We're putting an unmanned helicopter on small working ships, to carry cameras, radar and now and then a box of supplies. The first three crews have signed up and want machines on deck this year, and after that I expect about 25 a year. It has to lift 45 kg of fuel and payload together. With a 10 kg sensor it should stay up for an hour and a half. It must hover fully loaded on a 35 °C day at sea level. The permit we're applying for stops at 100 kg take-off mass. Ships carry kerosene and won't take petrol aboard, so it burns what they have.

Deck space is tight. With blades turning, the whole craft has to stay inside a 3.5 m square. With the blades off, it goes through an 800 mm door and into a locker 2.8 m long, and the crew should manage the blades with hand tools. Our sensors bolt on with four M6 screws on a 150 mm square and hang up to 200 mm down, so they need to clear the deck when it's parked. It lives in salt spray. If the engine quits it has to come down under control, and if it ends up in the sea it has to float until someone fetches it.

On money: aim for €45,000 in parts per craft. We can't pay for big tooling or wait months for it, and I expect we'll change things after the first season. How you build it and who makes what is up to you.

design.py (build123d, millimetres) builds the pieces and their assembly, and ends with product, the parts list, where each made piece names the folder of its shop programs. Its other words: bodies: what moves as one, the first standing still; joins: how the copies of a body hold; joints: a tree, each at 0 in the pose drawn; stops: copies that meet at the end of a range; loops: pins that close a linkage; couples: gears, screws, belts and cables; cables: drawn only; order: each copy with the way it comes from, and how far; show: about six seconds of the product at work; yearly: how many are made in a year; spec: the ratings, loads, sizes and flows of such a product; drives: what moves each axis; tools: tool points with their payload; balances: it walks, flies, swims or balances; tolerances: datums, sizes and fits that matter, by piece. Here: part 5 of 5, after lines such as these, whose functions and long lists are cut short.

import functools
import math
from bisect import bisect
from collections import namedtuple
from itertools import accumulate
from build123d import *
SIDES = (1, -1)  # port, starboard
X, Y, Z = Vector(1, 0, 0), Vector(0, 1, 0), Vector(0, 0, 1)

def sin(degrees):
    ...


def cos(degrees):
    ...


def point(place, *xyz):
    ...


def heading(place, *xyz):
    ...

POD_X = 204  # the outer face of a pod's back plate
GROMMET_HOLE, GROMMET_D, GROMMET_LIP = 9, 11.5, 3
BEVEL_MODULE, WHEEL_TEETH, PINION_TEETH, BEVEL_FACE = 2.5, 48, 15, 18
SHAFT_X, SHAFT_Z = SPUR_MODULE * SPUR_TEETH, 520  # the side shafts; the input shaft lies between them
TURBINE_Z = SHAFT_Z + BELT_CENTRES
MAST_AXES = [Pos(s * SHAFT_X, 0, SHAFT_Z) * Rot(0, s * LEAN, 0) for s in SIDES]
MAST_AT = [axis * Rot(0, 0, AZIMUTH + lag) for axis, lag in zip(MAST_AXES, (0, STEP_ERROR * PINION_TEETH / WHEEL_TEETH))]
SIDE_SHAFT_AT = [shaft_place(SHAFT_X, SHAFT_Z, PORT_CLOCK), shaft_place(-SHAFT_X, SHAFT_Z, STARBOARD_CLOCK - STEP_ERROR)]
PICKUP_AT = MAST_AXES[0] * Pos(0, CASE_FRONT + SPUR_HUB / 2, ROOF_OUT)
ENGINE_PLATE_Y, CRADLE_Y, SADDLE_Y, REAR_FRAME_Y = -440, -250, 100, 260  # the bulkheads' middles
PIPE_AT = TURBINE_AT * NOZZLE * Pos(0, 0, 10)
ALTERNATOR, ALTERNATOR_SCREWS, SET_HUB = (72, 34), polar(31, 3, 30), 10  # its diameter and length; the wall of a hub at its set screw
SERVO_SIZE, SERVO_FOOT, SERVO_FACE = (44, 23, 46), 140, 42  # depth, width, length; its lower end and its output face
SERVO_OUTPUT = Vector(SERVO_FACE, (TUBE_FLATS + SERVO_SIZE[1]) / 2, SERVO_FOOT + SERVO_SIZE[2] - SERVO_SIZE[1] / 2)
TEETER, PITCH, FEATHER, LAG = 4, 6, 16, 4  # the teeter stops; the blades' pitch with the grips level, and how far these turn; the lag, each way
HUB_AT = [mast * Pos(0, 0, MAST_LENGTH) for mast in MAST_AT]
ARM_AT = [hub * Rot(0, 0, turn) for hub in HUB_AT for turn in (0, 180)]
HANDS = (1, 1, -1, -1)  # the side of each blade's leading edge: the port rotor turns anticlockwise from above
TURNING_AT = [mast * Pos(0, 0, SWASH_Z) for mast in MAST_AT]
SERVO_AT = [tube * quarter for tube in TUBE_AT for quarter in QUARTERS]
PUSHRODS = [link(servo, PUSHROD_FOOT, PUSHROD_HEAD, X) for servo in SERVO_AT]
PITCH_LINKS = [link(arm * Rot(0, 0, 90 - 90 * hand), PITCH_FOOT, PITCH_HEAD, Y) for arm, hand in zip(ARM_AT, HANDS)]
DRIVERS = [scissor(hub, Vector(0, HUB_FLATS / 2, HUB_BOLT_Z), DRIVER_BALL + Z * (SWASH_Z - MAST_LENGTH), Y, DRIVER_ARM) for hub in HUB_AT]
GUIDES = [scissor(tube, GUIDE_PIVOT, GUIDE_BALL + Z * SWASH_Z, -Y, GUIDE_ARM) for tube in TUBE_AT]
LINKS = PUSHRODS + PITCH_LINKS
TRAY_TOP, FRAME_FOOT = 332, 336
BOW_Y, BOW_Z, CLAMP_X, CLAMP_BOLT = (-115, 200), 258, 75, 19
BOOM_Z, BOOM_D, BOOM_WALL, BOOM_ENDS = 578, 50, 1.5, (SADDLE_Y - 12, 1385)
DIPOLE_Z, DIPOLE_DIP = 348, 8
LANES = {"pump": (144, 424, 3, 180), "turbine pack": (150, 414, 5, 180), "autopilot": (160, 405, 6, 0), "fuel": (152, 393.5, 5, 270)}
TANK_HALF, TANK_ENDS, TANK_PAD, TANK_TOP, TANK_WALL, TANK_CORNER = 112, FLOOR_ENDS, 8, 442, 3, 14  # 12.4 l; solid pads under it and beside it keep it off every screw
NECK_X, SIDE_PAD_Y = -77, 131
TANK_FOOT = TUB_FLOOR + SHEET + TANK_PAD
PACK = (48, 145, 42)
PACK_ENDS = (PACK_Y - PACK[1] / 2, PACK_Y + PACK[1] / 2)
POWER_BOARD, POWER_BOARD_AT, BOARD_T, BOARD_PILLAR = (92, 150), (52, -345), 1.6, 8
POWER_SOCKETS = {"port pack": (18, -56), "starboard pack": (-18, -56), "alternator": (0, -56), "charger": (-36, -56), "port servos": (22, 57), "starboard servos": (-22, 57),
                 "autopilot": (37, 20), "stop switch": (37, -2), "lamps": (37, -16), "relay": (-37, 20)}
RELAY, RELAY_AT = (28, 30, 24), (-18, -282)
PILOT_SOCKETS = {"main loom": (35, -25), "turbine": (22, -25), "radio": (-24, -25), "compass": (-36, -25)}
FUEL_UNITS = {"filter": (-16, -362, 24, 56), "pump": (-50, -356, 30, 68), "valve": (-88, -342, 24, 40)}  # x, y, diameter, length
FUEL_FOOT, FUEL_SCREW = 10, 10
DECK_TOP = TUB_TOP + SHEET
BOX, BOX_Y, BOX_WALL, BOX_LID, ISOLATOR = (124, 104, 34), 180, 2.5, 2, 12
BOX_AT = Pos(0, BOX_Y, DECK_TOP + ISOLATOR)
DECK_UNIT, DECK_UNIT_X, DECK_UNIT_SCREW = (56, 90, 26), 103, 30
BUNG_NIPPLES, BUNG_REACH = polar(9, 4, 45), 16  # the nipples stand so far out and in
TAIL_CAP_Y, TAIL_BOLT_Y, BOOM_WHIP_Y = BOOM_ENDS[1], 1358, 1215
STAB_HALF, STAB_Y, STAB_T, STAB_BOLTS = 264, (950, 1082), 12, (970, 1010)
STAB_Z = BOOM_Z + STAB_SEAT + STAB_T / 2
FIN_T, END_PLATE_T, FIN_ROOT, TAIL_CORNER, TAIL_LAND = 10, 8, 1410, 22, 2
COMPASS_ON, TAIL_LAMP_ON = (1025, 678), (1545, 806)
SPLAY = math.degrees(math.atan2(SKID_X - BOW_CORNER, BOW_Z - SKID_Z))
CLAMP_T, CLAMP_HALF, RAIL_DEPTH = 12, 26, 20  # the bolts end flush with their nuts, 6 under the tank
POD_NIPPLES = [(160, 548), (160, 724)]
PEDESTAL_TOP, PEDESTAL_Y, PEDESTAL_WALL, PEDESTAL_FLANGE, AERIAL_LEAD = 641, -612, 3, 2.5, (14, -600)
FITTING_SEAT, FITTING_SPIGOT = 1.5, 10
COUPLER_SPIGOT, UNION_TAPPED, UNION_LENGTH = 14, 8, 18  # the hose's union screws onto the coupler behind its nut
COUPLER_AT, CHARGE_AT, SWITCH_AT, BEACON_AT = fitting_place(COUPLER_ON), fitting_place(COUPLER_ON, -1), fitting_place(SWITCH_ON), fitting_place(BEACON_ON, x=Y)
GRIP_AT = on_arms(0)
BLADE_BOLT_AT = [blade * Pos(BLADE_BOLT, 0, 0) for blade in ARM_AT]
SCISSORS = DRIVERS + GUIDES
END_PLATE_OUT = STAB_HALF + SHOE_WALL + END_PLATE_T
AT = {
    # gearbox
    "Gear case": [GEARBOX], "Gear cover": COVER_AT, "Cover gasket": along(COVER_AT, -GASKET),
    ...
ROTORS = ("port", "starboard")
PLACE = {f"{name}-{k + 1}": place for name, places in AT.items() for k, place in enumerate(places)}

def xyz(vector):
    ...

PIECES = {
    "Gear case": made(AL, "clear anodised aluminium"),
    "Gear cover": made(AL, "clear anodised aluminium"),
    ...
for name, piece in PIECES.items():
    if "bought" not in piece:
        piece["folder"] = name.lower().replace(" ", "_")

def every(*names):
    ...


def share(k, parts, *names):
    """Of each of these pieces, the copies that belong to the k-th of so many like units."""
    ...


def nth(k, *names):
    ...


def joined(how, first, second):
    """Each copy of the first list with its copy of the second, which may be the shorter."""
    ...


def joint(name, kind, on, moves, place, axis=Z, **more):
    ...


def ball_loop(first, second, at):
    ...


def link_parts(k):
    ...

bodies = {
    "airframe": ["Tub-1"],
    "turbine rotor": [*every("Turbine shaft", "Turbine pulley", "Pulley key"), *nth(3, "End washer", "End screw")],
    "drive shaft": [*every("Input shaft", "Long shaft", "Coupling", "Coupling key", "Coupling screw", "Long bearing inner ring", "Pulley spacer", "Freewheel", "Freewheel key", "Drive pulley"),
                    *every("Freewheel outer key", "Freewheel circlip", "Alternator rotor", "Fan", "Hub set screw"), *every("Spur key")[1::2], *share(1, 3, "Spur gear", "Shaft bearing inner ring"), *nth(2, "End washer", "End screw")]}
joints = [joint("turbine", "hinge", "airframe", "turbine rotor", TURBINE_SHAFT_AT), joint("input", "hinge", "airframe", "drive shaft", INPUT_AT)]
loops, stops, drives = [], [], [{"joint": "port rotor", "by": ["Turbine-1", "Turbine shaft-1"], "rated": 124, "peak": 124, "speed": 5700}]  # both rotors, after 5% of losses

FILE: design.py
for k, side in enumerate(ROTORS):
    mast, spindle, ball, turning, fixed = (f"{side} {name}" for name in ("mast", "spindle", "swash ball", "turning ring", "fixed ring"))
    bodies[f"{side} shaft"] = [f"{side.title()} shaft-1", *nth(k, "Bevel pinion", "Pinion key"), *nth(2 * k, "Spur key"), *share(2 * k, 3, "Spur gear", "Shaft bearing inner ring")]
    bodies[mast] = [*share(k, 2, "Mast", "Bevel wheel", "Wheel key", "Foot bearing inner ring", "Top bearing inner ring", "Hub", "Hub bolt", "Hub nut", "Teeter bush", "Damper"), *nth(k, "End washer", "End screw")]
    bodies[spindle] = share(k, 2, "Spindle", "Teeter pin", "Damper washer", "Grip bearing inner ring", "Thrust shaft race", "Spindle washer", "Spindle bolt")
    bodies[ball] = nth(k, "Swash ball")
    bodies[turning] = [*nth(k, "Turning ring", "Swash race", "Swash bearing inner ring", "Inner swash circlip", "Scissor ball"), *every("Ball stud")[16 + 4 * k:20 + 4 * k:2]]
    bodies[fixed] = [*nth(k, "Fixed ring", "Swash bearing outer ring", "Outer swash circlip"), *nth(2 + k, "Scissor ball"), *every("Ball stud")[1 + 8 * k:8 + 8 * k:2]]
    joints += [joint(f"{side} side shaft", "hinge", "airframe", f"{side} shaft", SIDE_SHAFT_AT[k]), joint(f"{side} rotor", "hinge", "airframe", mast, MAST_AT[k]),
               joint(f"{side} teeter", "hinge", mast, spindle, HUB_AT[k], Y, range=[-TEETER, TEETER], holds_by=[f"Damper-{2 * k + 1}", f"Spindle-{k + 1}"]),
               joint(f"{side} collective", "slide", mast, ball, TURNING_AT[k], range=[-10, 10]),
               joint(f"{side} cyclic", "ball", ball, turning, TURNING_AT[k], range=[-10, 10]), joint(f"{side} swash bearing", "hinge", turning, fixed, TURNING_AT[k])]
    stops += [{"joint": f"{side} teeter", "at": end, "between": nth(k, "Spindle", "Hub")} for end in (-TEETER, TEETER)]
    for j, (name, base, ring) in enumerate((("driver", mast, turning), ("guide", "airframe", fixed))):
        n, arm, lower = 2 * j + k, f"{side} {name} arm", f"{side} {name} link"
        bodies[arm] = [f"{name.title()} arm-{k + 1}", *nth(n, "Pivot bush", "Elbow screw")]
        bodies[lower] = [f"{name.title()} link-{k + 1}", *nth(n, "Elbow bush", "Scissor race")]
        joints += [joint(f"{side} {name} pivot", "hinge", base, arm, SCISSORS[n].arm), joint(f"{side} {name} elbow", "hinge", arm, lower, SCISSORS[n].link)]
        loops.append(ball_loop(lower, ring, SCISSORS[n].ball.position))
    for j in range(4):
        n, horn, rod = 4 * k + j, f"{side} horn {j + 1}", f"{side} pushrod {j + 1}"
        bodies[horn], bodies[rod] = [*nth(n, "Servo horn"), *nth(2 * n, "Ball stud")], link_parts(n)
        joints += [joint(f"{side} servo {j + 1}", "hinge", "airframe", horn, AT["Servo horn"][n], -X, range=[-45, 45]),
                   joint(f"{rod} foot", "ball", horn, rod, PUSHRODS[n].studs[0], range=[-20, 20])]
        loops.append(ball_loop(rod, fixed, PUSHRODS[n].balls[1]))
        drives.append({"joint": f"{side} servo {j + 1}", "by": nth(n, "Servo", "Servo horn"), "rated": 3, "peak": 7, "speed": 400})
    for j in range(2):
        n, grip, blade, rod = 2 * k + j, f"{side} grip {j + 1}", f"{side} blade {j + 1}", f"{side} pitch link {j + 1}"
        bodies[grip] = [*share(n, 4, "Blade grip", "Grip bearing outer ring", "Thrust seat", "Thrust race and balls", "Pitch horn", "Horn screw", "Blade bolt", "Blade nut"), *nth(17 + 2 * n, "Ball stud")]
        bodies[blade], bodies[rod] = [*nth(j, f"{side.title()} blade", f"{side.title()} ballast"), *share(n, 4, "Root plate", "Root bush", "Root pin", "Drag washer")], link_parts(8 + n)
        joints += [joint(f"{side} pitch {j + 1}", "hinge", spindle, grip, ARM_AT[n], X * HANDS[n], range=[-FEATHER, FEATHER]),
                   joint(f"{side} lag {j + 1}", "hinge", grip, blade, BLADE_BOLT_AT[n], range=[-LAG, LAG], holds_by=[f"Drag washer-{2 * n + 1}", f"Blade grip-{n + 1}"]),
                   joint(f"{rod} foot", "ball", turning, rod, PITCH_LINKS[n].studs[0], range=[-20, 20])]
        stops += [{"joint": f"{side} lag {j + 1}", "at": end, "between": [f"Root plate-{2 * n + 1}", f"Blade grip-{n + 1}"]} for end in (-LAG, LAG)]
        loops.append(ball_loop(rod, grip, PITCH_LINKS[n].balls[1]))

BEVEL_RATIO = WHEEL_TEETH / PINION_TEETH
couples = [
    {"follows": "port side shaft", "drive": "port rotor", "ratio": BEVEL_RATIO, "between": ["Bevel pinion-1", "Bevel wheel-1"]},
    {"follows": "input", "drive": "port side shaft", "ratio": -1, "between": ["Spur gear-2", "Spur gear-1"]},
    {"follows": "starboard side shaft", "drive": "input", "ratio": -1, "between": ["Spur gear-3", "Spur gear-2"]},
    {"follows": "starboard rotor", "drive": "starboard side shaft", "ratio": -1 / BEVEL_RATIO, "between": ["Bevel wheel-2", "Bevel pinion-2"]},
    {"follows": "turbine", "drive": "input", "between": ["Turbine pulley-1", "Drive pulley-1"], "belt": "Belt-1"}]

joins = [
    *joined("press", every("Cover dowel"), ["Gear case-1"]), *joined("press", every("Side clinch nut", "Floor clinch nut", "Doubler clinch nut"), ["Tub-1"]),
    *joined("press", every("Input seal", "Sealing cap"), every("Gear cover")),
    *joined("press", every("Frame dowel"), ["Engine plate-1"] * 4 + ["Cradle-1"] * 4 + ["Gear case-1"] * 2), *joined("press", every("Freewheel"), ["Drive pulley-1"]), *joined("press", every("Deck clinch nut"), ["Deck-1"]),
    *joined("press", every("Top bearing inner ring"), every("Mast")), *joined("press", every("Mast seal"), every("Mast tube")), *joined("glue", every("Swash race"), every("Turning ring")),
    *joined("press", every("Scissor race"), every("Driver link", "Guide link")), *joined("press", every("Teeter pin"), every("Spindle")), *joined("press", every("Teeter bush", "Damper"), [*sorted(every("Hub") * 2)] * 2),
    *joined("press", every("Pivot bush"), every("Driver arm", "Guide arm")), *joined("press", every("Elbow bush"), every("Driver link", "Guide link")),
    *joined("press", every("Grip bearing outer ring"), every("Blade grip")), *joined("glue", every("Drag washer"), every("Root plate")),
    *[pair for parts in (["Root plate"], ["Root bush"], ["Root pin"], ["Port ballast", "Starboard ballast"]) for pair in joined("glue", every(*parts), every("Port blade", "Starboard blade"))],
    *joined("clamp", every("Boom cap"), ["Boom-1"]), *joined("glue", every("Front lagging", "Rear lagging"), ["Tail pipe-1"]),  # with silicate cement
    ["Elbow lagging-1", "Pipe elbow-1", "glue"], ["Turbine jacket-1", "Turbine-1", "glue"], ["Pipe elbow-1", "Tail pipe-1", "weld"],
    ["Tank bung-1", "Main tank-1", "press"], *joined("glue", every("Tank pad", "Side pad"), ["Tub-1"]), *joined("tie", every("Tank strap"), ["Main tank-1"]), *joined("tie", every("Tank strap"), ["Tub-1"]),
    *joined("tie", every("Pack strap"), ["Flight battery-1", "Turbine battery-1", "Flight battery-2"]), *joined("tie", every("Pack strap"), ["Nose tray-1"]),
    ["Light pipe-1", "Box lid-1", "glue"], ["Fin-1", "Tail cap-1", "glue"], *joined("glue", every("Tip shoe"), every("End plate")), ["Compass-1", "End plate-1", "glue"], ["Tail lamp-1", "Fin-1", "glue"],
    *joined("glue", every("Bow fork"), every("Front bow", "Rear bow")), *joined("weld", every("Skid lug"), every("Skid") * 2), *joined("press", every("Skid plug"), every("Skid")),
    *joined("clamp", every("Pad clamp"), every("Skid")), *joined("clamp", every("Bow post"), every("Front bow", "Rear bow")),
    *joined("tie", every("Float strap"), every("Float")), *joined("tie", every("Float strap"), every("Float shackle")),
    *joined("tie", every("Float clamp"), every("Float shackle")), *joined("clamp", every("Float clamp"), every("Front bow", "Rear bow")),
    ["Port hood-1", "Starboard hood-1", "glue"], *joined("glue", every("Front former", "Rear former"), ["Boom-1"]), *joined("glue", every("Port hood", "Starboard hood"), ["Pedestal-1"]),
    ["Satellite aerial-1", "Pedestal-1", "glue"], *joined("weld", every("Port pod", "Starboard pod"), every("Pod back")),
    *[pair for name in ("Pod nipple", "Vent valve") for pair in joined("weld", every(name), every("Pod back"))],
    *[pair for name in ("Pod plug", "Pod drain") for pair in joined("weld", every(name), every("Port pod", "Starboard pod"))],
    # The hatch and skin nuts are bedded in epoxy on the shell's hollow inside, and stay there when the screws come out
    *[[hood_half, seated, "glue"] for hood_half in every("Port hood", "Starboard hood") for seated in every("Fitting grommet")[-2:]]]  # these two lie in the bonded seam


def put(names, way, travel):
    return [{"put": names if isinstance(names, list) else [names], "from": xyz(way), "travel": travel}]


def lead(names, *moves):
    return [{"put": names if isinstance(names, list) else [names], "path": [xyz(move) for move in moves]}]


def fit(names, travel, way=Z):
    """Each copy comes in along its own axis; those that come the same way share a step."""
    ways = {}
    for copy in names:
        ways.setdefault(tuple(round(v, 4) + 0 for v in heading(PLACE[copy], *way)), []).append(copy)
    return [step for direction, alike in ways.items() for step in put(alike, direction, travel)]


def aside(name, first, *steps):
    return [{"group": name, "steps": [{"put": first if isinstance(first, list) else [first]}, *[step for some in steps for step in some]]}]


def wound(names):
    return [{"put": names, "in_place": "tied"}]


def bearing(name, k, parts):
    return share(k, parts, f"{name} inner ring", f"{name} outer ring")


order = []
for k, side in enumerate(ROTORS):
    up, one = heading(MAST_AT[k], 0, 0, 1), functools.partial(share, k, 2)
    order += aside(f"{side} mast", one("Mast tube"), fit(one("Mast"), 380, -Z), fit(bearing("Foot bearing", k, 2), 45, -Z), fit(one("Foot circlip"), 25, -Z),
                   fit(bearing("Top bearing", k, 2), 140), fit(one("Mast seal"), 130), *[lead(copy, heading(PLACE[copy], 3.3, 0, 0), up * -25) for copy in one("Wheel key")])
    order += aside(f"{side} fixed ring", one("Fixed ring"), fit(bearing("Swash bearing", k, 2), 14), fit(one("Outer swash circlip"), 8))
    order += aside(f"{side} swashplate", one("Turning ring"), fit(one("Swash ball", "Swash race"), 20), put(f"@{side} fixed ring", -up, 20), fit(one("Inner swash circlip"), 8, -Z))
    head = [fit(one("Teeter bush"), 12), fit(one("Spindle"), 130), fit(one("Teeter pin"), 35), fit(one("Damper"), 85), fit(one("Damper washer"), 75)]
    for n in (2 * k, 2 * k + 1):
        arm, outward = functools.partial(share, n, 4), heading(GRIP_AT[n], 0, 0, 1)
        order += aside(f"grip {n + 1}", arm("Blade grip"), fit(bearing("Grip bearing", 2 * n, 8), 10, -Z), fit(bearing("Grip bearing", 2 * n + 1, 8), 80),
                       put(arm("Pitch horn"), -up, 15), fit(arm("Horn screw"), 16))
        head += [put(f"@grip {n + 1}", outward, 105), fit(arm("Thrust seat"), 72), fit(arm("Thrust race and balls", "Thrust shaft race"), 70), fit(arm("Spindle washer"), 62), fit(arm("Spindle bolt"), 80)]
        order += aside(f"blade {n + 1}", every("Port blade", "Starboard blade")[n], [{"put": [every("Port ballast", "Starboard ballast")[n]], "in_place": "poured"}],
                       fit(arm("Root plate"), 10), fit(arm("Root bush", "Root pin"), 32), fit(arm("Drag washer"), 5))
    order += aside(f"{side} head", one("Hub"), *head)
for n, (rod, nut, *eyes) in enumerate(map(link_parts, range(len(LINKS)))):
    order += aside(f"link {n + 1}", rod, fit([nut], 16, -Z), *[put([eye, stud], heading(PLACE[eye], -1, 0, 0), 12) for eye, stud in zip(eyes, share(n, len(LINKS), "Ball stud"))])
for n, (upper, lower) in enumerate(zip(every("Driver arm", "Guide arm"), every("Driver link", "Guide link"))):
    order += aside(f"scissor arm {n + 1}", upper, fit(nth(n, "Pivot bush"), 8))
    order += aside(f"scissor {n + 1}", lower, fit(nth(n, "Elbow bush"), 8), fit(nth(n, "Scissor race", "Scissor ball"), 16))
order += aside("port gears", "Port shaft-1", fit(["Pinion key-1"], 10, X), fit(["Bevel pinion-1"], 50), fit(["Spur key-1"], 10, X), fit(["Spur gear-1"], 30, -Z))
order += aside("input gear", "Input shaft-1", fit(["Spur key-2", "Spur key-4"], 10, X), fit(["Spur gear-2"], 70, -Z))
order += aside("starboard pinion", "Starboard shaft-1", fit(["Pinion key-2", "Spur key-3"], 10, X), fit(["Bevel pinion-2"], 35))
for k, seal in enumerate(every("Input seal", "Sealing cap")):
    order += aside(f"cover {k + 1}", nth(k, "Gear cover"), put(share(k, 2, "Bearing shim"), Y * SIDES[k], 12),
                   put([copy for n in range(3) for copy in bearing("Shaft bearing", 2 * n + k, 6)], Y * SIDES[k], 12), fit([seal], 10))
    order += aside(f"carrier {k + 1}", nth(k, "Bearing carrier"), fit(bearing("Long bearing", k, 2), 12, -Z))
gearbox = [fit(every("Cover dowel"), 12)]
for k, side in enumerate(ROTORS):
    up = heading(MAST_AT[k], 0, 0, 1)
    gearbox += [put(f"@{side} mast", up, 60), fit(share(k, 2, "Tube screw"), 300), lead(nth(k, "Bevel wheel"), up * -22, Y * 140), lead(nth(k, "End washer"), up * -16, Y * 90), lead(nth(k, "End screw"), up * -32, Y * 90)]
gearbox += [put("@port gears", -Y, 170), put("@starboard pinion", Y, 170), put("Spur gear-3", -Y, 30), put("@input gear", -Y, 170), fit(every("Cover gasket"), 70), put("@cover 1", -Y, 60), put("@cover 2", Y, 20),
            fit(every("Cover screw"), 14), fit(["Coupling key-2"], 10, X), fit(every("Drain plug", "Access plug", "Breather", "Speed pickup"), 16)]
for n in range(8):
    gearbox += [fit(nth(n, "Servo", "Servo horn"), 30, Y), fit(share(n, 8, "Servo screw"), 32)]
for k, side in enumerate(ROTORS):
    up, one = heading(MAST_AT[k], 0, 0, 1), functools.partial(share, k, 2)
    gearbox += [put(f"@{side} swashplate", up, 110), put(f"@scissor arm {k + 3}", heading(GUIDES[k].arm, 0, 0, 1), 12), fit(one("Guide screw"), 14),
                put(f"@scissor {k + 3}", heading(GUIDES[k].ball, 0, 0, 1), 14), fit(nth(k + 2, "Elbow screw"), 12),
                put(f"@{side} head", up, 60), put(f"@scissor arm {k + 1}", heading(DRIVERS[k].arm, 0, 0, 1), 12), fit(one("Hub bolt"), 46), fit(one("Hub nut"), 12),
                put(f"@scissor {k + 1}", heading(DRIVERS[k].ball, 0, 0, 1), 14), fit(nth(k, "Elbow screw"), 12)]
gearbox += [put(f"@link {n + 1}", heading(one.studs[0], 0, 0, 1), 12) for n, one in enumerate(LINKS)]  # each stud is screwed in by its hexagon
order += aside("gearbox", "Gear case-1", *gearbox)
order += aside("front frame", "Engine plate-1", put(every("Alternator", "Alternator rotor"), Y, 10), fit(every("Alternator screw"), 42))
order += aside("exhaust", "Tail pipe-1", fit(["Pipe elbow-1"], 12))
order += aside("pulley", "Drive pulley-1", fit(["Freewheel circlip-1"], 8), fit(["Freewheel outer key-1"], 30), fit(["Freewheel-1"], 30), fit(["Freewheel-2"], 18), fit(["Freewheel circlip-2"], 8))
order += aside("tray", "Nose tray-1", fit(every("Fuel filter", "Fuel pump", "Fuel valve", "Turbine relay", "Board pillar"), 10), fit(every("Fuel unit screw", "Pillar nut"), 10), fit(["Power board-1"], 10),
               fit(every("Cover pillar"), 8), fit(["Board cover-1"], 62), fit(share(0, 2, "Board screw"), 8))
order += aside("autopilot", "Avionics box-1", fit(every("Isolator"), 8, -Z), fit(every("Cable bush"), 8), fit(["Autopilot board-1"], 30), fit(share(1, 2, "Board screw"), 30), fit(["Box lid-1"], 10), fit(every("Lid screw"), 10), fit(["Light pipe-1"], 24))
order += aside("deck", "Deck-1", fit(every("Deck clinch nut"), 5), put("@autopilot", Z, 10), fit(every("Turbine controller", "Data radio"), 10), fit(every("Isolator screw"), 10), fit(every("Deck unit screw"), 32))
order += aside("tail cone", "Tail cap-1", put("Fin-1", Y, 200), fit(["Tail lamp-1"], 10))
order += aside("tail", "Boom-1", put("Front former-1", Y, 490), put("Rear former-1", Y, 60), put("@tail cone", Y, 60), fit(every("Boom sleeve"), 52), fit(["Stabiliser seat-1"], 20), fit(["Stabiliser-1"], 20), fit(every("Stabiliser washer"), 5),
               fit(every("Stabiliser bolt", "Tail bolt"), 72), fit(every("Boom nut"), 12),
               fit(["Boom whip-1"], 60, -Z), fit(["Whip nut-1"], 10))
for k, side in enumerate(ROTORS):
    out, one = X * SIDES[k], functools.partial(share, k, 2)
    order += aside(f"{side} rear shell", f"{side.title()} rear shell-1", fit([*every("Shell grommet")[4 + k::2], *nth(k, "Vent grommet")], 12),
                   fit([every("Skin screw")[k - 2]], 10), fit([every("Skin nut")[k - 2]], 8))
    order += aside(f"{side} pod", one("Pod back"), fit(one("Pod nipple", "Vent valve"), 30), put(f"{side.title()} pod-1", out, 40), fit(one("Pod plug", "Pod drain"), 6))
    order += aside(f"{side} end plate", one("End plate"), put(one("Tip shoe"), -out, 10))
    order += aside(f"{side} skid", one("Skid"), fit(every("Skid lug")[k::2], 10, Y), fit(one("Skid plug"), 18), put(one("Front pad", "Rear pad"), -Z, 10), fit(one("Pad clamp"), 30, Y), fit(one("Pad screw"), 18))
for k, bow in enumerate(every("Front bow", "Rear bow")):
    order += aside(f"bow {k + 1}", bow, fit(share(k, 2, "Bow fork"), 34, -Z))
FITTINGS = every("Port lamp", "Starboard lamp", "Front whip", "Radio pod", "Fuel coupler", "Stop switch", "Charge socket", "Beacon", "Chin camera")
order += aside("hood", "Port hood-1", put("Starboard hood-1", -X, 20), put("Pedestal-1", Vector(0, -1, 1), 30), fit(["Satellite aerial-1"], 10), fit(every("Hatch nut"), 8), put("Grille hatch-1", Z, 30), fit(every("Hatch screw"), 10),
               fit([*every("Fitting grommet"), *every("Shell grommet")[:4]], 12), fit(FITTINGS, 16), fit(every("Fitting nut"), 10), fit(["Hose union-1"], 8),
               fit(every("Skin screw")[:-2], 10), fit(every("Skin nut")[:-2], 8))
airframe = [
    [{"put": ["Tub-1"]}], fit(every("Side clinch nut", "Floor clinch nut", "Doubler clinch nut", "Tank pad", "Side pad"), 10),
    fit(every("Floor doubler"), 10, -Z), fit(every("Doubler screw"), 12), put("Main tank-1", Z, 160), wound(every("Tank strap")),
    lead("Cradle-1", Y * -18, Z * 160), fit(["Tank bung-1"], 24), put("@front frame", Z, 140), put("Rear frame-1", Z, 140), fit(every("Frame dowel")[:8], 12), fit(every("Frame screw"), 12),
    put(every("Loom comb"), -Z, 10), fit(every("Comb screw"), 12),
    put("@carrier 2", Y, 20), put("Long shaft-1", -Y, 380), put("@carrier 1", -Y, 50), fit(every("Carrier screw"), 14), fit(["Pulley spacer-1"], 40, -Z),
    fit(["Freewheel key-1"], 10, X), put("@pulley", -Y, 40),
    put("Fan-1", Y, 80), fit(every("Hub set screw"), 12), fit(["Coupling key-1"], 10, X), put("Coupling-1", Y, 40), lead(every("Turbine", "Turbine shaft"), Y * 255, Z * 200), fit(every("Turbine screw", "Cradle screw"), 18), fit(["Draw screw-1"], 27),
    fit(["Pulley key-1"], 10, X), fit(["Turbine pulley-1"], 45, -Z), fit(every("End washer")[2:], 12), fit(every("End screw")[2:], 22),
    [{"put": ["Belt-1"], "in_place": "wound"}],  # it is laid over the small pulley and slid onto the large one with the turbine lowered
    lead("@gearbox", Y * 62, Z * 300), fit(every("Frame dowel")[8:], 12), fit(every("Backing bar"), 10, -Z), fit(every("Gearbox bolt", "Coupling screw"), 22), fit(["Boom saddle-1"], 20, Y), fit(every("Saddle screw"), 12),
    put("@deck", Z, 30), fit(every("Deck screw"), 12), fit(every("Deck nut"), 8), put("@tail", Z, 200), fit(every("Boom cap"), 40, Y), fit(every("Cap screw"), 27),
    fit(["Pipe stay-1"], 10), fit(every("Stay screw"), 10), put("@exhaust", heading(PIPE_AT, 0, 0, 1), 420), fit(every("Pipe screw"), 8),
    [{"put": every("Front lagging", "Rear lagging", "Elbow lagging", "Turbine jacket"), "in_place": "wound"}], put("Dipole-1", Y, 12),
    put("@tray", -Z, 60), fit(every("Tray screw"), 12), fit(every("Flight battery", "Turbine battery"), 60), wound(every("Pack strap")), fit(every("Shell post", "Upper post"), 10),
    put("@port rear shell", X, 280), put("@starboard rear shell", -X, 280), fit(every("Shell screw")[4:], 18), put("@port end plate", X, 30), put("@starboard end plate", -X, 30),
    fit(every("End plate screw"), 27), fit(every("Shoe nut"), 10), fit(["Compass-1"], 10),
    put("@hood", -Y, 720), fit(every("Shell screw")[:4], 18), put(every("Bow post"), -Z, 60), put(["@bow 1", "@bow 2"], -Z, 30), put(every("Payload rail"), -Z, 30), fit(every("Gear bolt"), 72),
    put("@port skid", Vector(sin(SPLAY), 0, -cos(SPLAY)), 40), put("@starboard skid", Vector(-sin(SPLAY), 0, -cos(SPLAY)), 40), fit(every("Fork bolt"), 27), fit(every("Fork nut"), 10),
    fit(every("Pod post"), 100), put("@port pod", X, 40), put("@starboard pod", -X, 40), fit(every("Pod washer"), 5), fit(every("Pod screw"), 102),
    *[put(nth(n, "Float", "Inflator"), -Z, 40) for n in range(4)], put(every("Float shackle"), -Y, 30), [{"put": every("Float clamp"), "in_place": "opened"}], wound(every("Float strap")),
    *[put(f"@blade {n + 1}", heading(ARM_AT[n], 1, 0, 0), 50) for n in range(4)], fit(every("Blade bolt"), 52), fit(every("Blade nut"), 18)]
order += [step for steps in airframe for step in steps]


def cable(d, *corners, finish="black rubber"):
    """A lead through these corners, each rounded to a little over three diameters."""
    points = [Vector(p) for p in corners]
    ways = [(b - a).normalized() for a, b in zip(points, points[1:])]
    stations = [(points[0], ways[0])]
    for p, before, after in zip(points[1:], ways, ways[1:]):
        tangent = 3.2 * d * math.tan(math.radians(before.get_angle(after)) / 2)
        stations += [(p - before * tangent, before), (p + after * tangent, after)]
    return {"d": d, "finish": finish, "through": [["airframe", xyz(p), xyz(way)] for p, way in [*stations, (points[-1], ways[-1])]]}


def hose(*corners):
    return cable(5, *corners, finish="#d8b24a plastic")


def into(copy, lead_in=16):
    """The last two corners on the way to a fitting's spigot."""
    return [point(PLACE[copy], 0, 0, -FITTING_SPIGOT - depth) for depth in (lead_in, 0)]


def plug(name, rise):
    """From a socket of the power board up to that height."""
    x, y = (a + b for a, b in zip(POWER_BOARD_AT, POWER_SOCKETS[name]))
    return [(x, y, TRAY_TOP + BOARD_PILLAR + BOARD_T + 9), (x, y, rise)]


def nipple(name, end, reach=0):
    x, y, d, length = FUEL_UNITS[name]
    return x, y + end * (length / 2 + 8 + reach), TRAY_TOP + FUEL_FOOT + d / 2


def bung(k, reach):
    return [point(AT["Tank bung"][0], *BUNG_NIPPLES[k], BUNG_REACH + out) for out in (reach, 0)]


def in_tank(k, *corners):
    """A hose from the inner end of one of the stopper's nipples."""
    return hose(*[point(AT["Tank bung"][0], *BUNG_NIPPLES[k], -BUNG_REACH - depth) for depth in (0, 30)], *corners)


def lane(name, *stations, side=1):
    x, z = LANES[name][:2]
    return [(side * x, y, z) for y in stations]


def deck_plug(x, y):
    """From the socket of the controller or the radio forward to y."""
    return [(x, BOX_Y - DECK_UNIT[1] / 2 - 4, DECK_TOP + 14), (x, y, DECK_TOP + 14)]


def pilot_plug(name, y):
    """From a socket of the autopilot board through its bush to y."""
    socket = PILOT_SOCKETS[name]
    x = math.copysign(30, socket[0]) + math.copysign(3, socket[0] - math.copysign(30, socket[0]))
    return [point(BOX_AT, *socket, 19), point(BOX_AT, x, -42, 22), (x, y, BOX_AT.position.Z + 22)]


def servo_lead(n):
    axis = MAST_AXES[n // 4]
    socket = point(axis.inverse() * SERVO_AT[n], SERVO_FACE - 12, SERVO_OUTPUT.Y, SERVO_FOOT - 6)
    return cable(3, *[point(axis, *p) for p in ((0, -100, 105), (math.copysign(32, socket.X), -62, 105), (socket.X, socket.Y, 105), socket)])


# Electrics
# 22.2 V: the alternator, 8 A through a 10 A fuse, carries the 135 W of a hover and keeps the two flight packs full. These lie side by side, each on a 30 A fuse;
#     they give the peaks, and 80 minutes if it fails. On the ground they are charged in place, through the socket in the nose and its 10 A fuse.
# Switched rail, 22.2 V, 30 A: everything hangs on it. Each pole of the stop switch holds one pair of transistors on, so one broken lead cuts nothing.
# Servos: a 20 A fuse and a trunk for each mast, with two 9 A contacts a pole and the serial bus. Each of its four draws 0.6 A in a hover and 3.5 A at its peak, and has its encoder inside.
# 12 V, 2 A, twice: one fused converter feeds the lamps and nothing else; the other feeds, through the main loom, the autopilot, which passes it on to radio and camera.
# 5 V and 3.3 V, 0.5 A: the autopilot's regulators, fed through diodes from that converter and from a fused line of their own. The compass has its own fuse and bus.
# 11.1 V, 25 A: the turbine pack, fused, goes through a relay that the switched rail holds on to the turbine controller. This drives starter, igniter, pump and fuel valve,
#     2.5 A in flight, and reads thermocouple and rotor speed. Its pack is charged through the socket's other two poles.
# The autopilot's sockets differ: 7 poles for the main loom, 6 for the radio, 5 for the compass, 4 for the turbine. A TVS array guards the servos' bus where it leaves.
# Each trunk forks in a moulded splice, and the leads' plugs are left off
# The stop switch is also the master switch: it cuts servos, avionics, starter, igniter and pump, and the valve shuts. There is no brake, and no lead crosses a moving joint.
LOOM_Z, PACK_LEAD_Z, RISER_X = DECK_TOP + 14, 367, 112  # leads leave the board under its roof, and rise between it and the tub


def relay_lead(x, y, rise):
    return [(RELAY_AT[0] + x, RELAY_AT[1] + y, z) for z in (rise, TRAY_TOP + RELAY[2])]


cables = [
    cable(5, (66, PACK_ENDS[1], PACK_LEAD_Z), (66, -432, PACK_LEAD_Z), *plug("port pack", PACK_LEAD_Z)[::-1]),
    cable(5, (-34, PACK_ENDS[1], PACK_LEAD_Z), (-34, -436, PACK_LEAD_Z), (28, -436, PACK_LEAD_Z), *plug("starboard pack", PACK_LEAD_Z)[::-1]),
    cable(4, *plug("alternator", 376), (52, -434, 376), (52, -434, 410), (0, -420, 450), (0, -420, SHAFT_Z - ALTERNATOR[0] / 2)),
    cable(4, *plug("charger", 380), (24, -430, 380), (-70, -442, 380), (-92, -450, 380), *into("Charge socket-1")),
    cable(3, (-16, -490, TRAY_TOP + PACK[2]), (-16, -490, 388), (-80, -490, 388), *into("Charge socket-1", 24)),
    cable(7, *plug("port servos", 374), (RISER_X, -318, 374), (RISER_X, -318, 470), (74, -290, 520), (74, -200, 520), point(MAST_AXES[0], 0, -150, 105), point(MAST_AXES[0], 0, -100, 105)),
    cable(7, *plug("starboard servos", 374), (RISER_X, -338, 374), (RISER_X, -338, 440), (-74, -338, 440), (-74, -290, 520), (-74, -200, 520), point(MAST_AXES[1], 0, -150, 105), point(MAST_AXES[1], 0, -100, 105)),
    *[servo_lead(n) for n in range(8)],
    cable(6, *plug("autopilot", 381), (130, -325, 381), *lane("autopilot", -325, 85), (160, 85, 488), *pilot_plug("main loom", 85)[::-1]),
    cable(3, *plug("stop switch", 366), (134, -347, 366), (134, -300, 372), (134, -140, 372), *into("Stop switch-1")),
    cable(3, *plug("relay", 380), (20, -258, 380), (-26, -258, 380), *relay_lead(-8, 2, 380)),
    cable(3, *plug("lamps", 372), (130, -363, 372), *into("Port lamp-1")),
    cable(3, *plug("lamps", 376), (RISER_X, -392, 376), (RISER_X, -392, 420), (-132, -369, 420), (-132, -369, 372), *into("Starboard lamp-1")),
    cable(3, *plug("lamps", 379), (RISER_X, -358, 379), (RISER_X, -358, 690), (70, -250, 745), (70, -90, 770), (40, 10, 766), *into("Beacon-1", 28)),
    cable(3, *plug("lamps", 382), (RISER_X, -380, 382), (RISER_X, -380, 424), (-100, -345, 420), (-150, -335, 414), *lane("turbine pack", -280, 20, side=-1), (-158, 78, 420), (-158, 78, BOOM_Z),
          (-12, 78, BOOM_Z), (-12, 1400, BOOM_Z), (-13, 1520, 596), (-13, 1520, 645), (-7, 1530, 680), (-7, 1540, 750), (-16, *TAIL_LAMP_ON), (FIN_T / 2, *TAIL_LAMP_ON)),
    cable(4, *pilot_plug("turbine", 112), (91, 112, LOOM_Z), deck_plug(91, 0)[0]),
    cable(4, *pilot_plug("radio", 112), (-91, 112, LOOM_Z), deck_plug(-91, 0)[0]),
    cable(3, *pilot_plug("compass", 116), (-62, 116, 545), (-62, 300, 545), (-30, 620, 590), (-30, 1100, 590), (-20, 1125, 602), (20, 1125, 618), (24, 1074, STAB_Z + 4), (STAB_HALF - 12, 1074, STAB_Z + 4),
          (STAB_HALF - 14, *COMPASS_ON), (END_PLATE_OUT, *COMPASS_ON)),
    cable(5, (-16, -466, TRAY_TOP + PACK[2]), (-16, -466, 394), *relay_lead(2, -8, 394)),
    cable(5, *deck_plug(114, 112), (168, 112, LOOM_Z), (166, 112, 414), *lane("turbine pack", 50, -230), (140, -308, 414), (90, -308, 414), *relay_lead(8, 8, 414)),
    cable(5, *deck_plug(108, 108), (161, 108, LOOM_Z + 6), (161, 108, 434), (161, -300, 434), (140, -370, 414), (95, -370, 414), (95, -410, 470), (95, -410, TURBINE_Z), (56, -410, TURBINE_Z)),
    cable(3, *deck_plug(102, 118), (174, 118, LOOM_Z - 6), (170, 100, 424), *lane("pump", 40, -200), (150, -350, 400), (-50, -350, 400), (-50, -350, 372)),
    cable(3, (-50, -345, 372), (-50, -345, 396), (-88, -345, 396), (-88, -345, 366)),  # the valve's two cores go on from the pump's plug
    cable(2, *[point(COUPLER_AT, *p) for p in ((8, 4, 17), (44, 22, 29), (47, 22, 15), (10, 5, 3.5))], finish="#2a6fb5 plastic"),  # the tether of the coupler's cap
    cable(3, *deck_plug(96, 114), (112, 114, 540), (112, 80, 612), (70, 40, 612), (70, -74, 630), point(PICKUP_AT, 0, 0, 42), point(PICKUP_AT, 0, 0, 20)),
    cable(3, *deck_plug(-116, 118), (-160, 118, LOOM_Z), (-160, 118, 432), (-140, 60, 432), *into("Radio pod-2")),
    cable(3, *deck_plug(-112, 114), (-164, 114, LOOM_Z), (-164, 114, 436), (-164, -240, 436), (-132, -310, 400), *into("Front whip-2", 14)),
    cable(3, *deck_plug(-108, 110), (-168, 110, LOOM_Z), (-168, 110, 440), (-168, -240, 440), (-134, -440, 440), (-90, -620, 400), *into("Chin camera-1", 30)),
    cable(3, *deck_plug(-104, 107), (-172, 107, LOOM_Z), (-172, 107, 444), (-172, -240, 444), (-136, -440, 480), (-60, -560, 540), (*AERIAL_LEAD, 560), (*AERIAL_LEAD, PEDESTAL_TOP)),
    cable(3, *deck_plug(-100, 120), (158, 120, LOOM_Z + 9), (158, 120, 426), (140, 60, 426), *into("Radio pod-1")),
    cable(3, *deck_plug(-97, 116), (164, 116, LOOM_Z + 12), (164, 116, 440), (164, -240, 440), (132, -306, 384), *into("Front whip-1", 14)),
    cable(3, *deck_plug(-94, 118), (-80, 118, 535), (-70, 300, 535), (-33, 620, 583), (-33, 1130, 583), (-14, 1170, 624), (0, BOOM_WHIP_Y, 624), (0, BOOM_WHIP_Y, BOOM_Z + BOOM_D / 2 + 5)),
    cable(3, *deck_plug(-89, 115), (-76, 115, 525), (-76, 280, 525), (-40, REAR_FRAME_Y + 12, DIPOLE_Z), (-7, REAR_FRAME_Y + 12, DIPOLE_Z)),
    # Fuel: vent valves, pods, the top of the main tank, its floor, filter, pump, valve, turbine. The coupler fills it backward, until the vent valves shut.
    # The hoses are 6 x 4, clamped by union nuts; those on the floors of tank and pods end in weighted filters that follow the fuel
    hose(nipple("filter", 1), nipple("filter", 1, 14), *bung(2, 14)),
    hose(nipple("filter", -1), nipple("filter", -1, 20), nipple("pump", -1, 20), nipple("pump", -1)),
    hose(nipple("pump", 1), nipple("pump", 1, 20), nipple("valve", 1, 20), nipple("valve", 1)),
    hose(nipple("valve", -1), nipple("valve", -1, 40), (-88, -410, TURBINE_Z), (-56, -410, TURBINE_Z)),
    hose(*[point(PLACE["Hose union-1"], 0, 0, UNION_LENGTH + out) for out in (0, 15)], (88, -480, 404), (60, -450, 404), (-40, -420, 408), *bung(3, 40)),
    *[hose((s * 174, *POD_NIPPLES[0]), (s * 148, *POD_NIPPLES[0]), (s * 166, 160, 470), *lane("fuel", 160, -250, side=s), (s * 146, -328, 406), (NECK_X + s * 40, -328, 406), *bung(k, 30)) for k, s in enumerate(SIDES)],
    *[hose(*[(s * (POD_X + x), *POD_NIPPLES[0]) for x in (12, 36)], (s * (POD_X + 36), 60, 528), (s * (POD_X + 36), -80, 526)) for s in SIDES],
    *[in_tank(k, (NECK_X + s * 20, -170, TANK_TOP - 8), (s * 20, -20, TANK_TOP - 8)) for k, s in enumerate(SIDES)],
    in_tank(2, (0, -130, TANK_FOOT + 7), (0, 0, TANK_FOOT + 7)),
    *[hose((s * 174, *POD_NIPPLES[1]), (s * 146, *POD_NIPPLES[1]), (s * 146, 204, 690), (s * 159, 204, 480), (s * 159, 204, 440), (s * 131, 244, 350), (s * 131, 244, 312),
           *[point(grommet_at, 0, 0, out) for out in (-26, GROMMET_LIP + 2)]) for s, grommet_at in zip(SIDES, AT["Vent grommet"])]]


def flying(turns, first, third, seconds, teeter=0):
    angles = (first, (first + third) / 2, third)
    move = {f"{side} servo {j + 1}": angle for side in ROTORS for j, angle in enumerate(angles)} | {f"{side} teeter": teeter for side in ROTORS}
    return {"move": {"port rotor": 360 * turns, **move}, "seconds": seconds, "steady": True}


product = {
    "name": "V2 unmanned helicopter", "yearly": 25, "pieces": PIECES, "bodies": bodies, "joins": joins, "joints": joints, "stops": stops, "loops": loops, "couples": couples,
    "drives": drives, "tools": [{"on": "Payload rail-1", "at": [0, sum(BOW_Y) / 2, BOW_Z - RAIL_DEPTH], "payload_kg": 45}], "balances": True, "order": order,
    "cables": cables, "tolerances": {"together": [["Tub", dowelled] for dowelled in ("Engine plate", "Cradle", "Gear case")]},
    "show": [flying(1, -25, -25, 1.5), flying(3, 25, 25, 1.5), flying(4, 25, -5, 0.75, TEETER), flying(5, -5, 25, 0.75, -TEETER), flying(7, 0, 0, 1.5)],
    # The 42 kg are without pods and floats, whose 3.7 kg count toward the 45 kg of fuel and payload.
    "spec": {"grams": 42000, "volts": 22.2,
             "loads": [*[{"on": rail, "newtons": 770, "way": [0, 0, -1]} for rail in every("Payload rail")], *[{"on": tank, "newtons": 95, "way": [0, 0, -1]} for tank in every("Port pod", "Starboard pod")],
                       *[{"joint": f"{side} rotor", "newton_metres": 65} for side in ROTORS]]}}
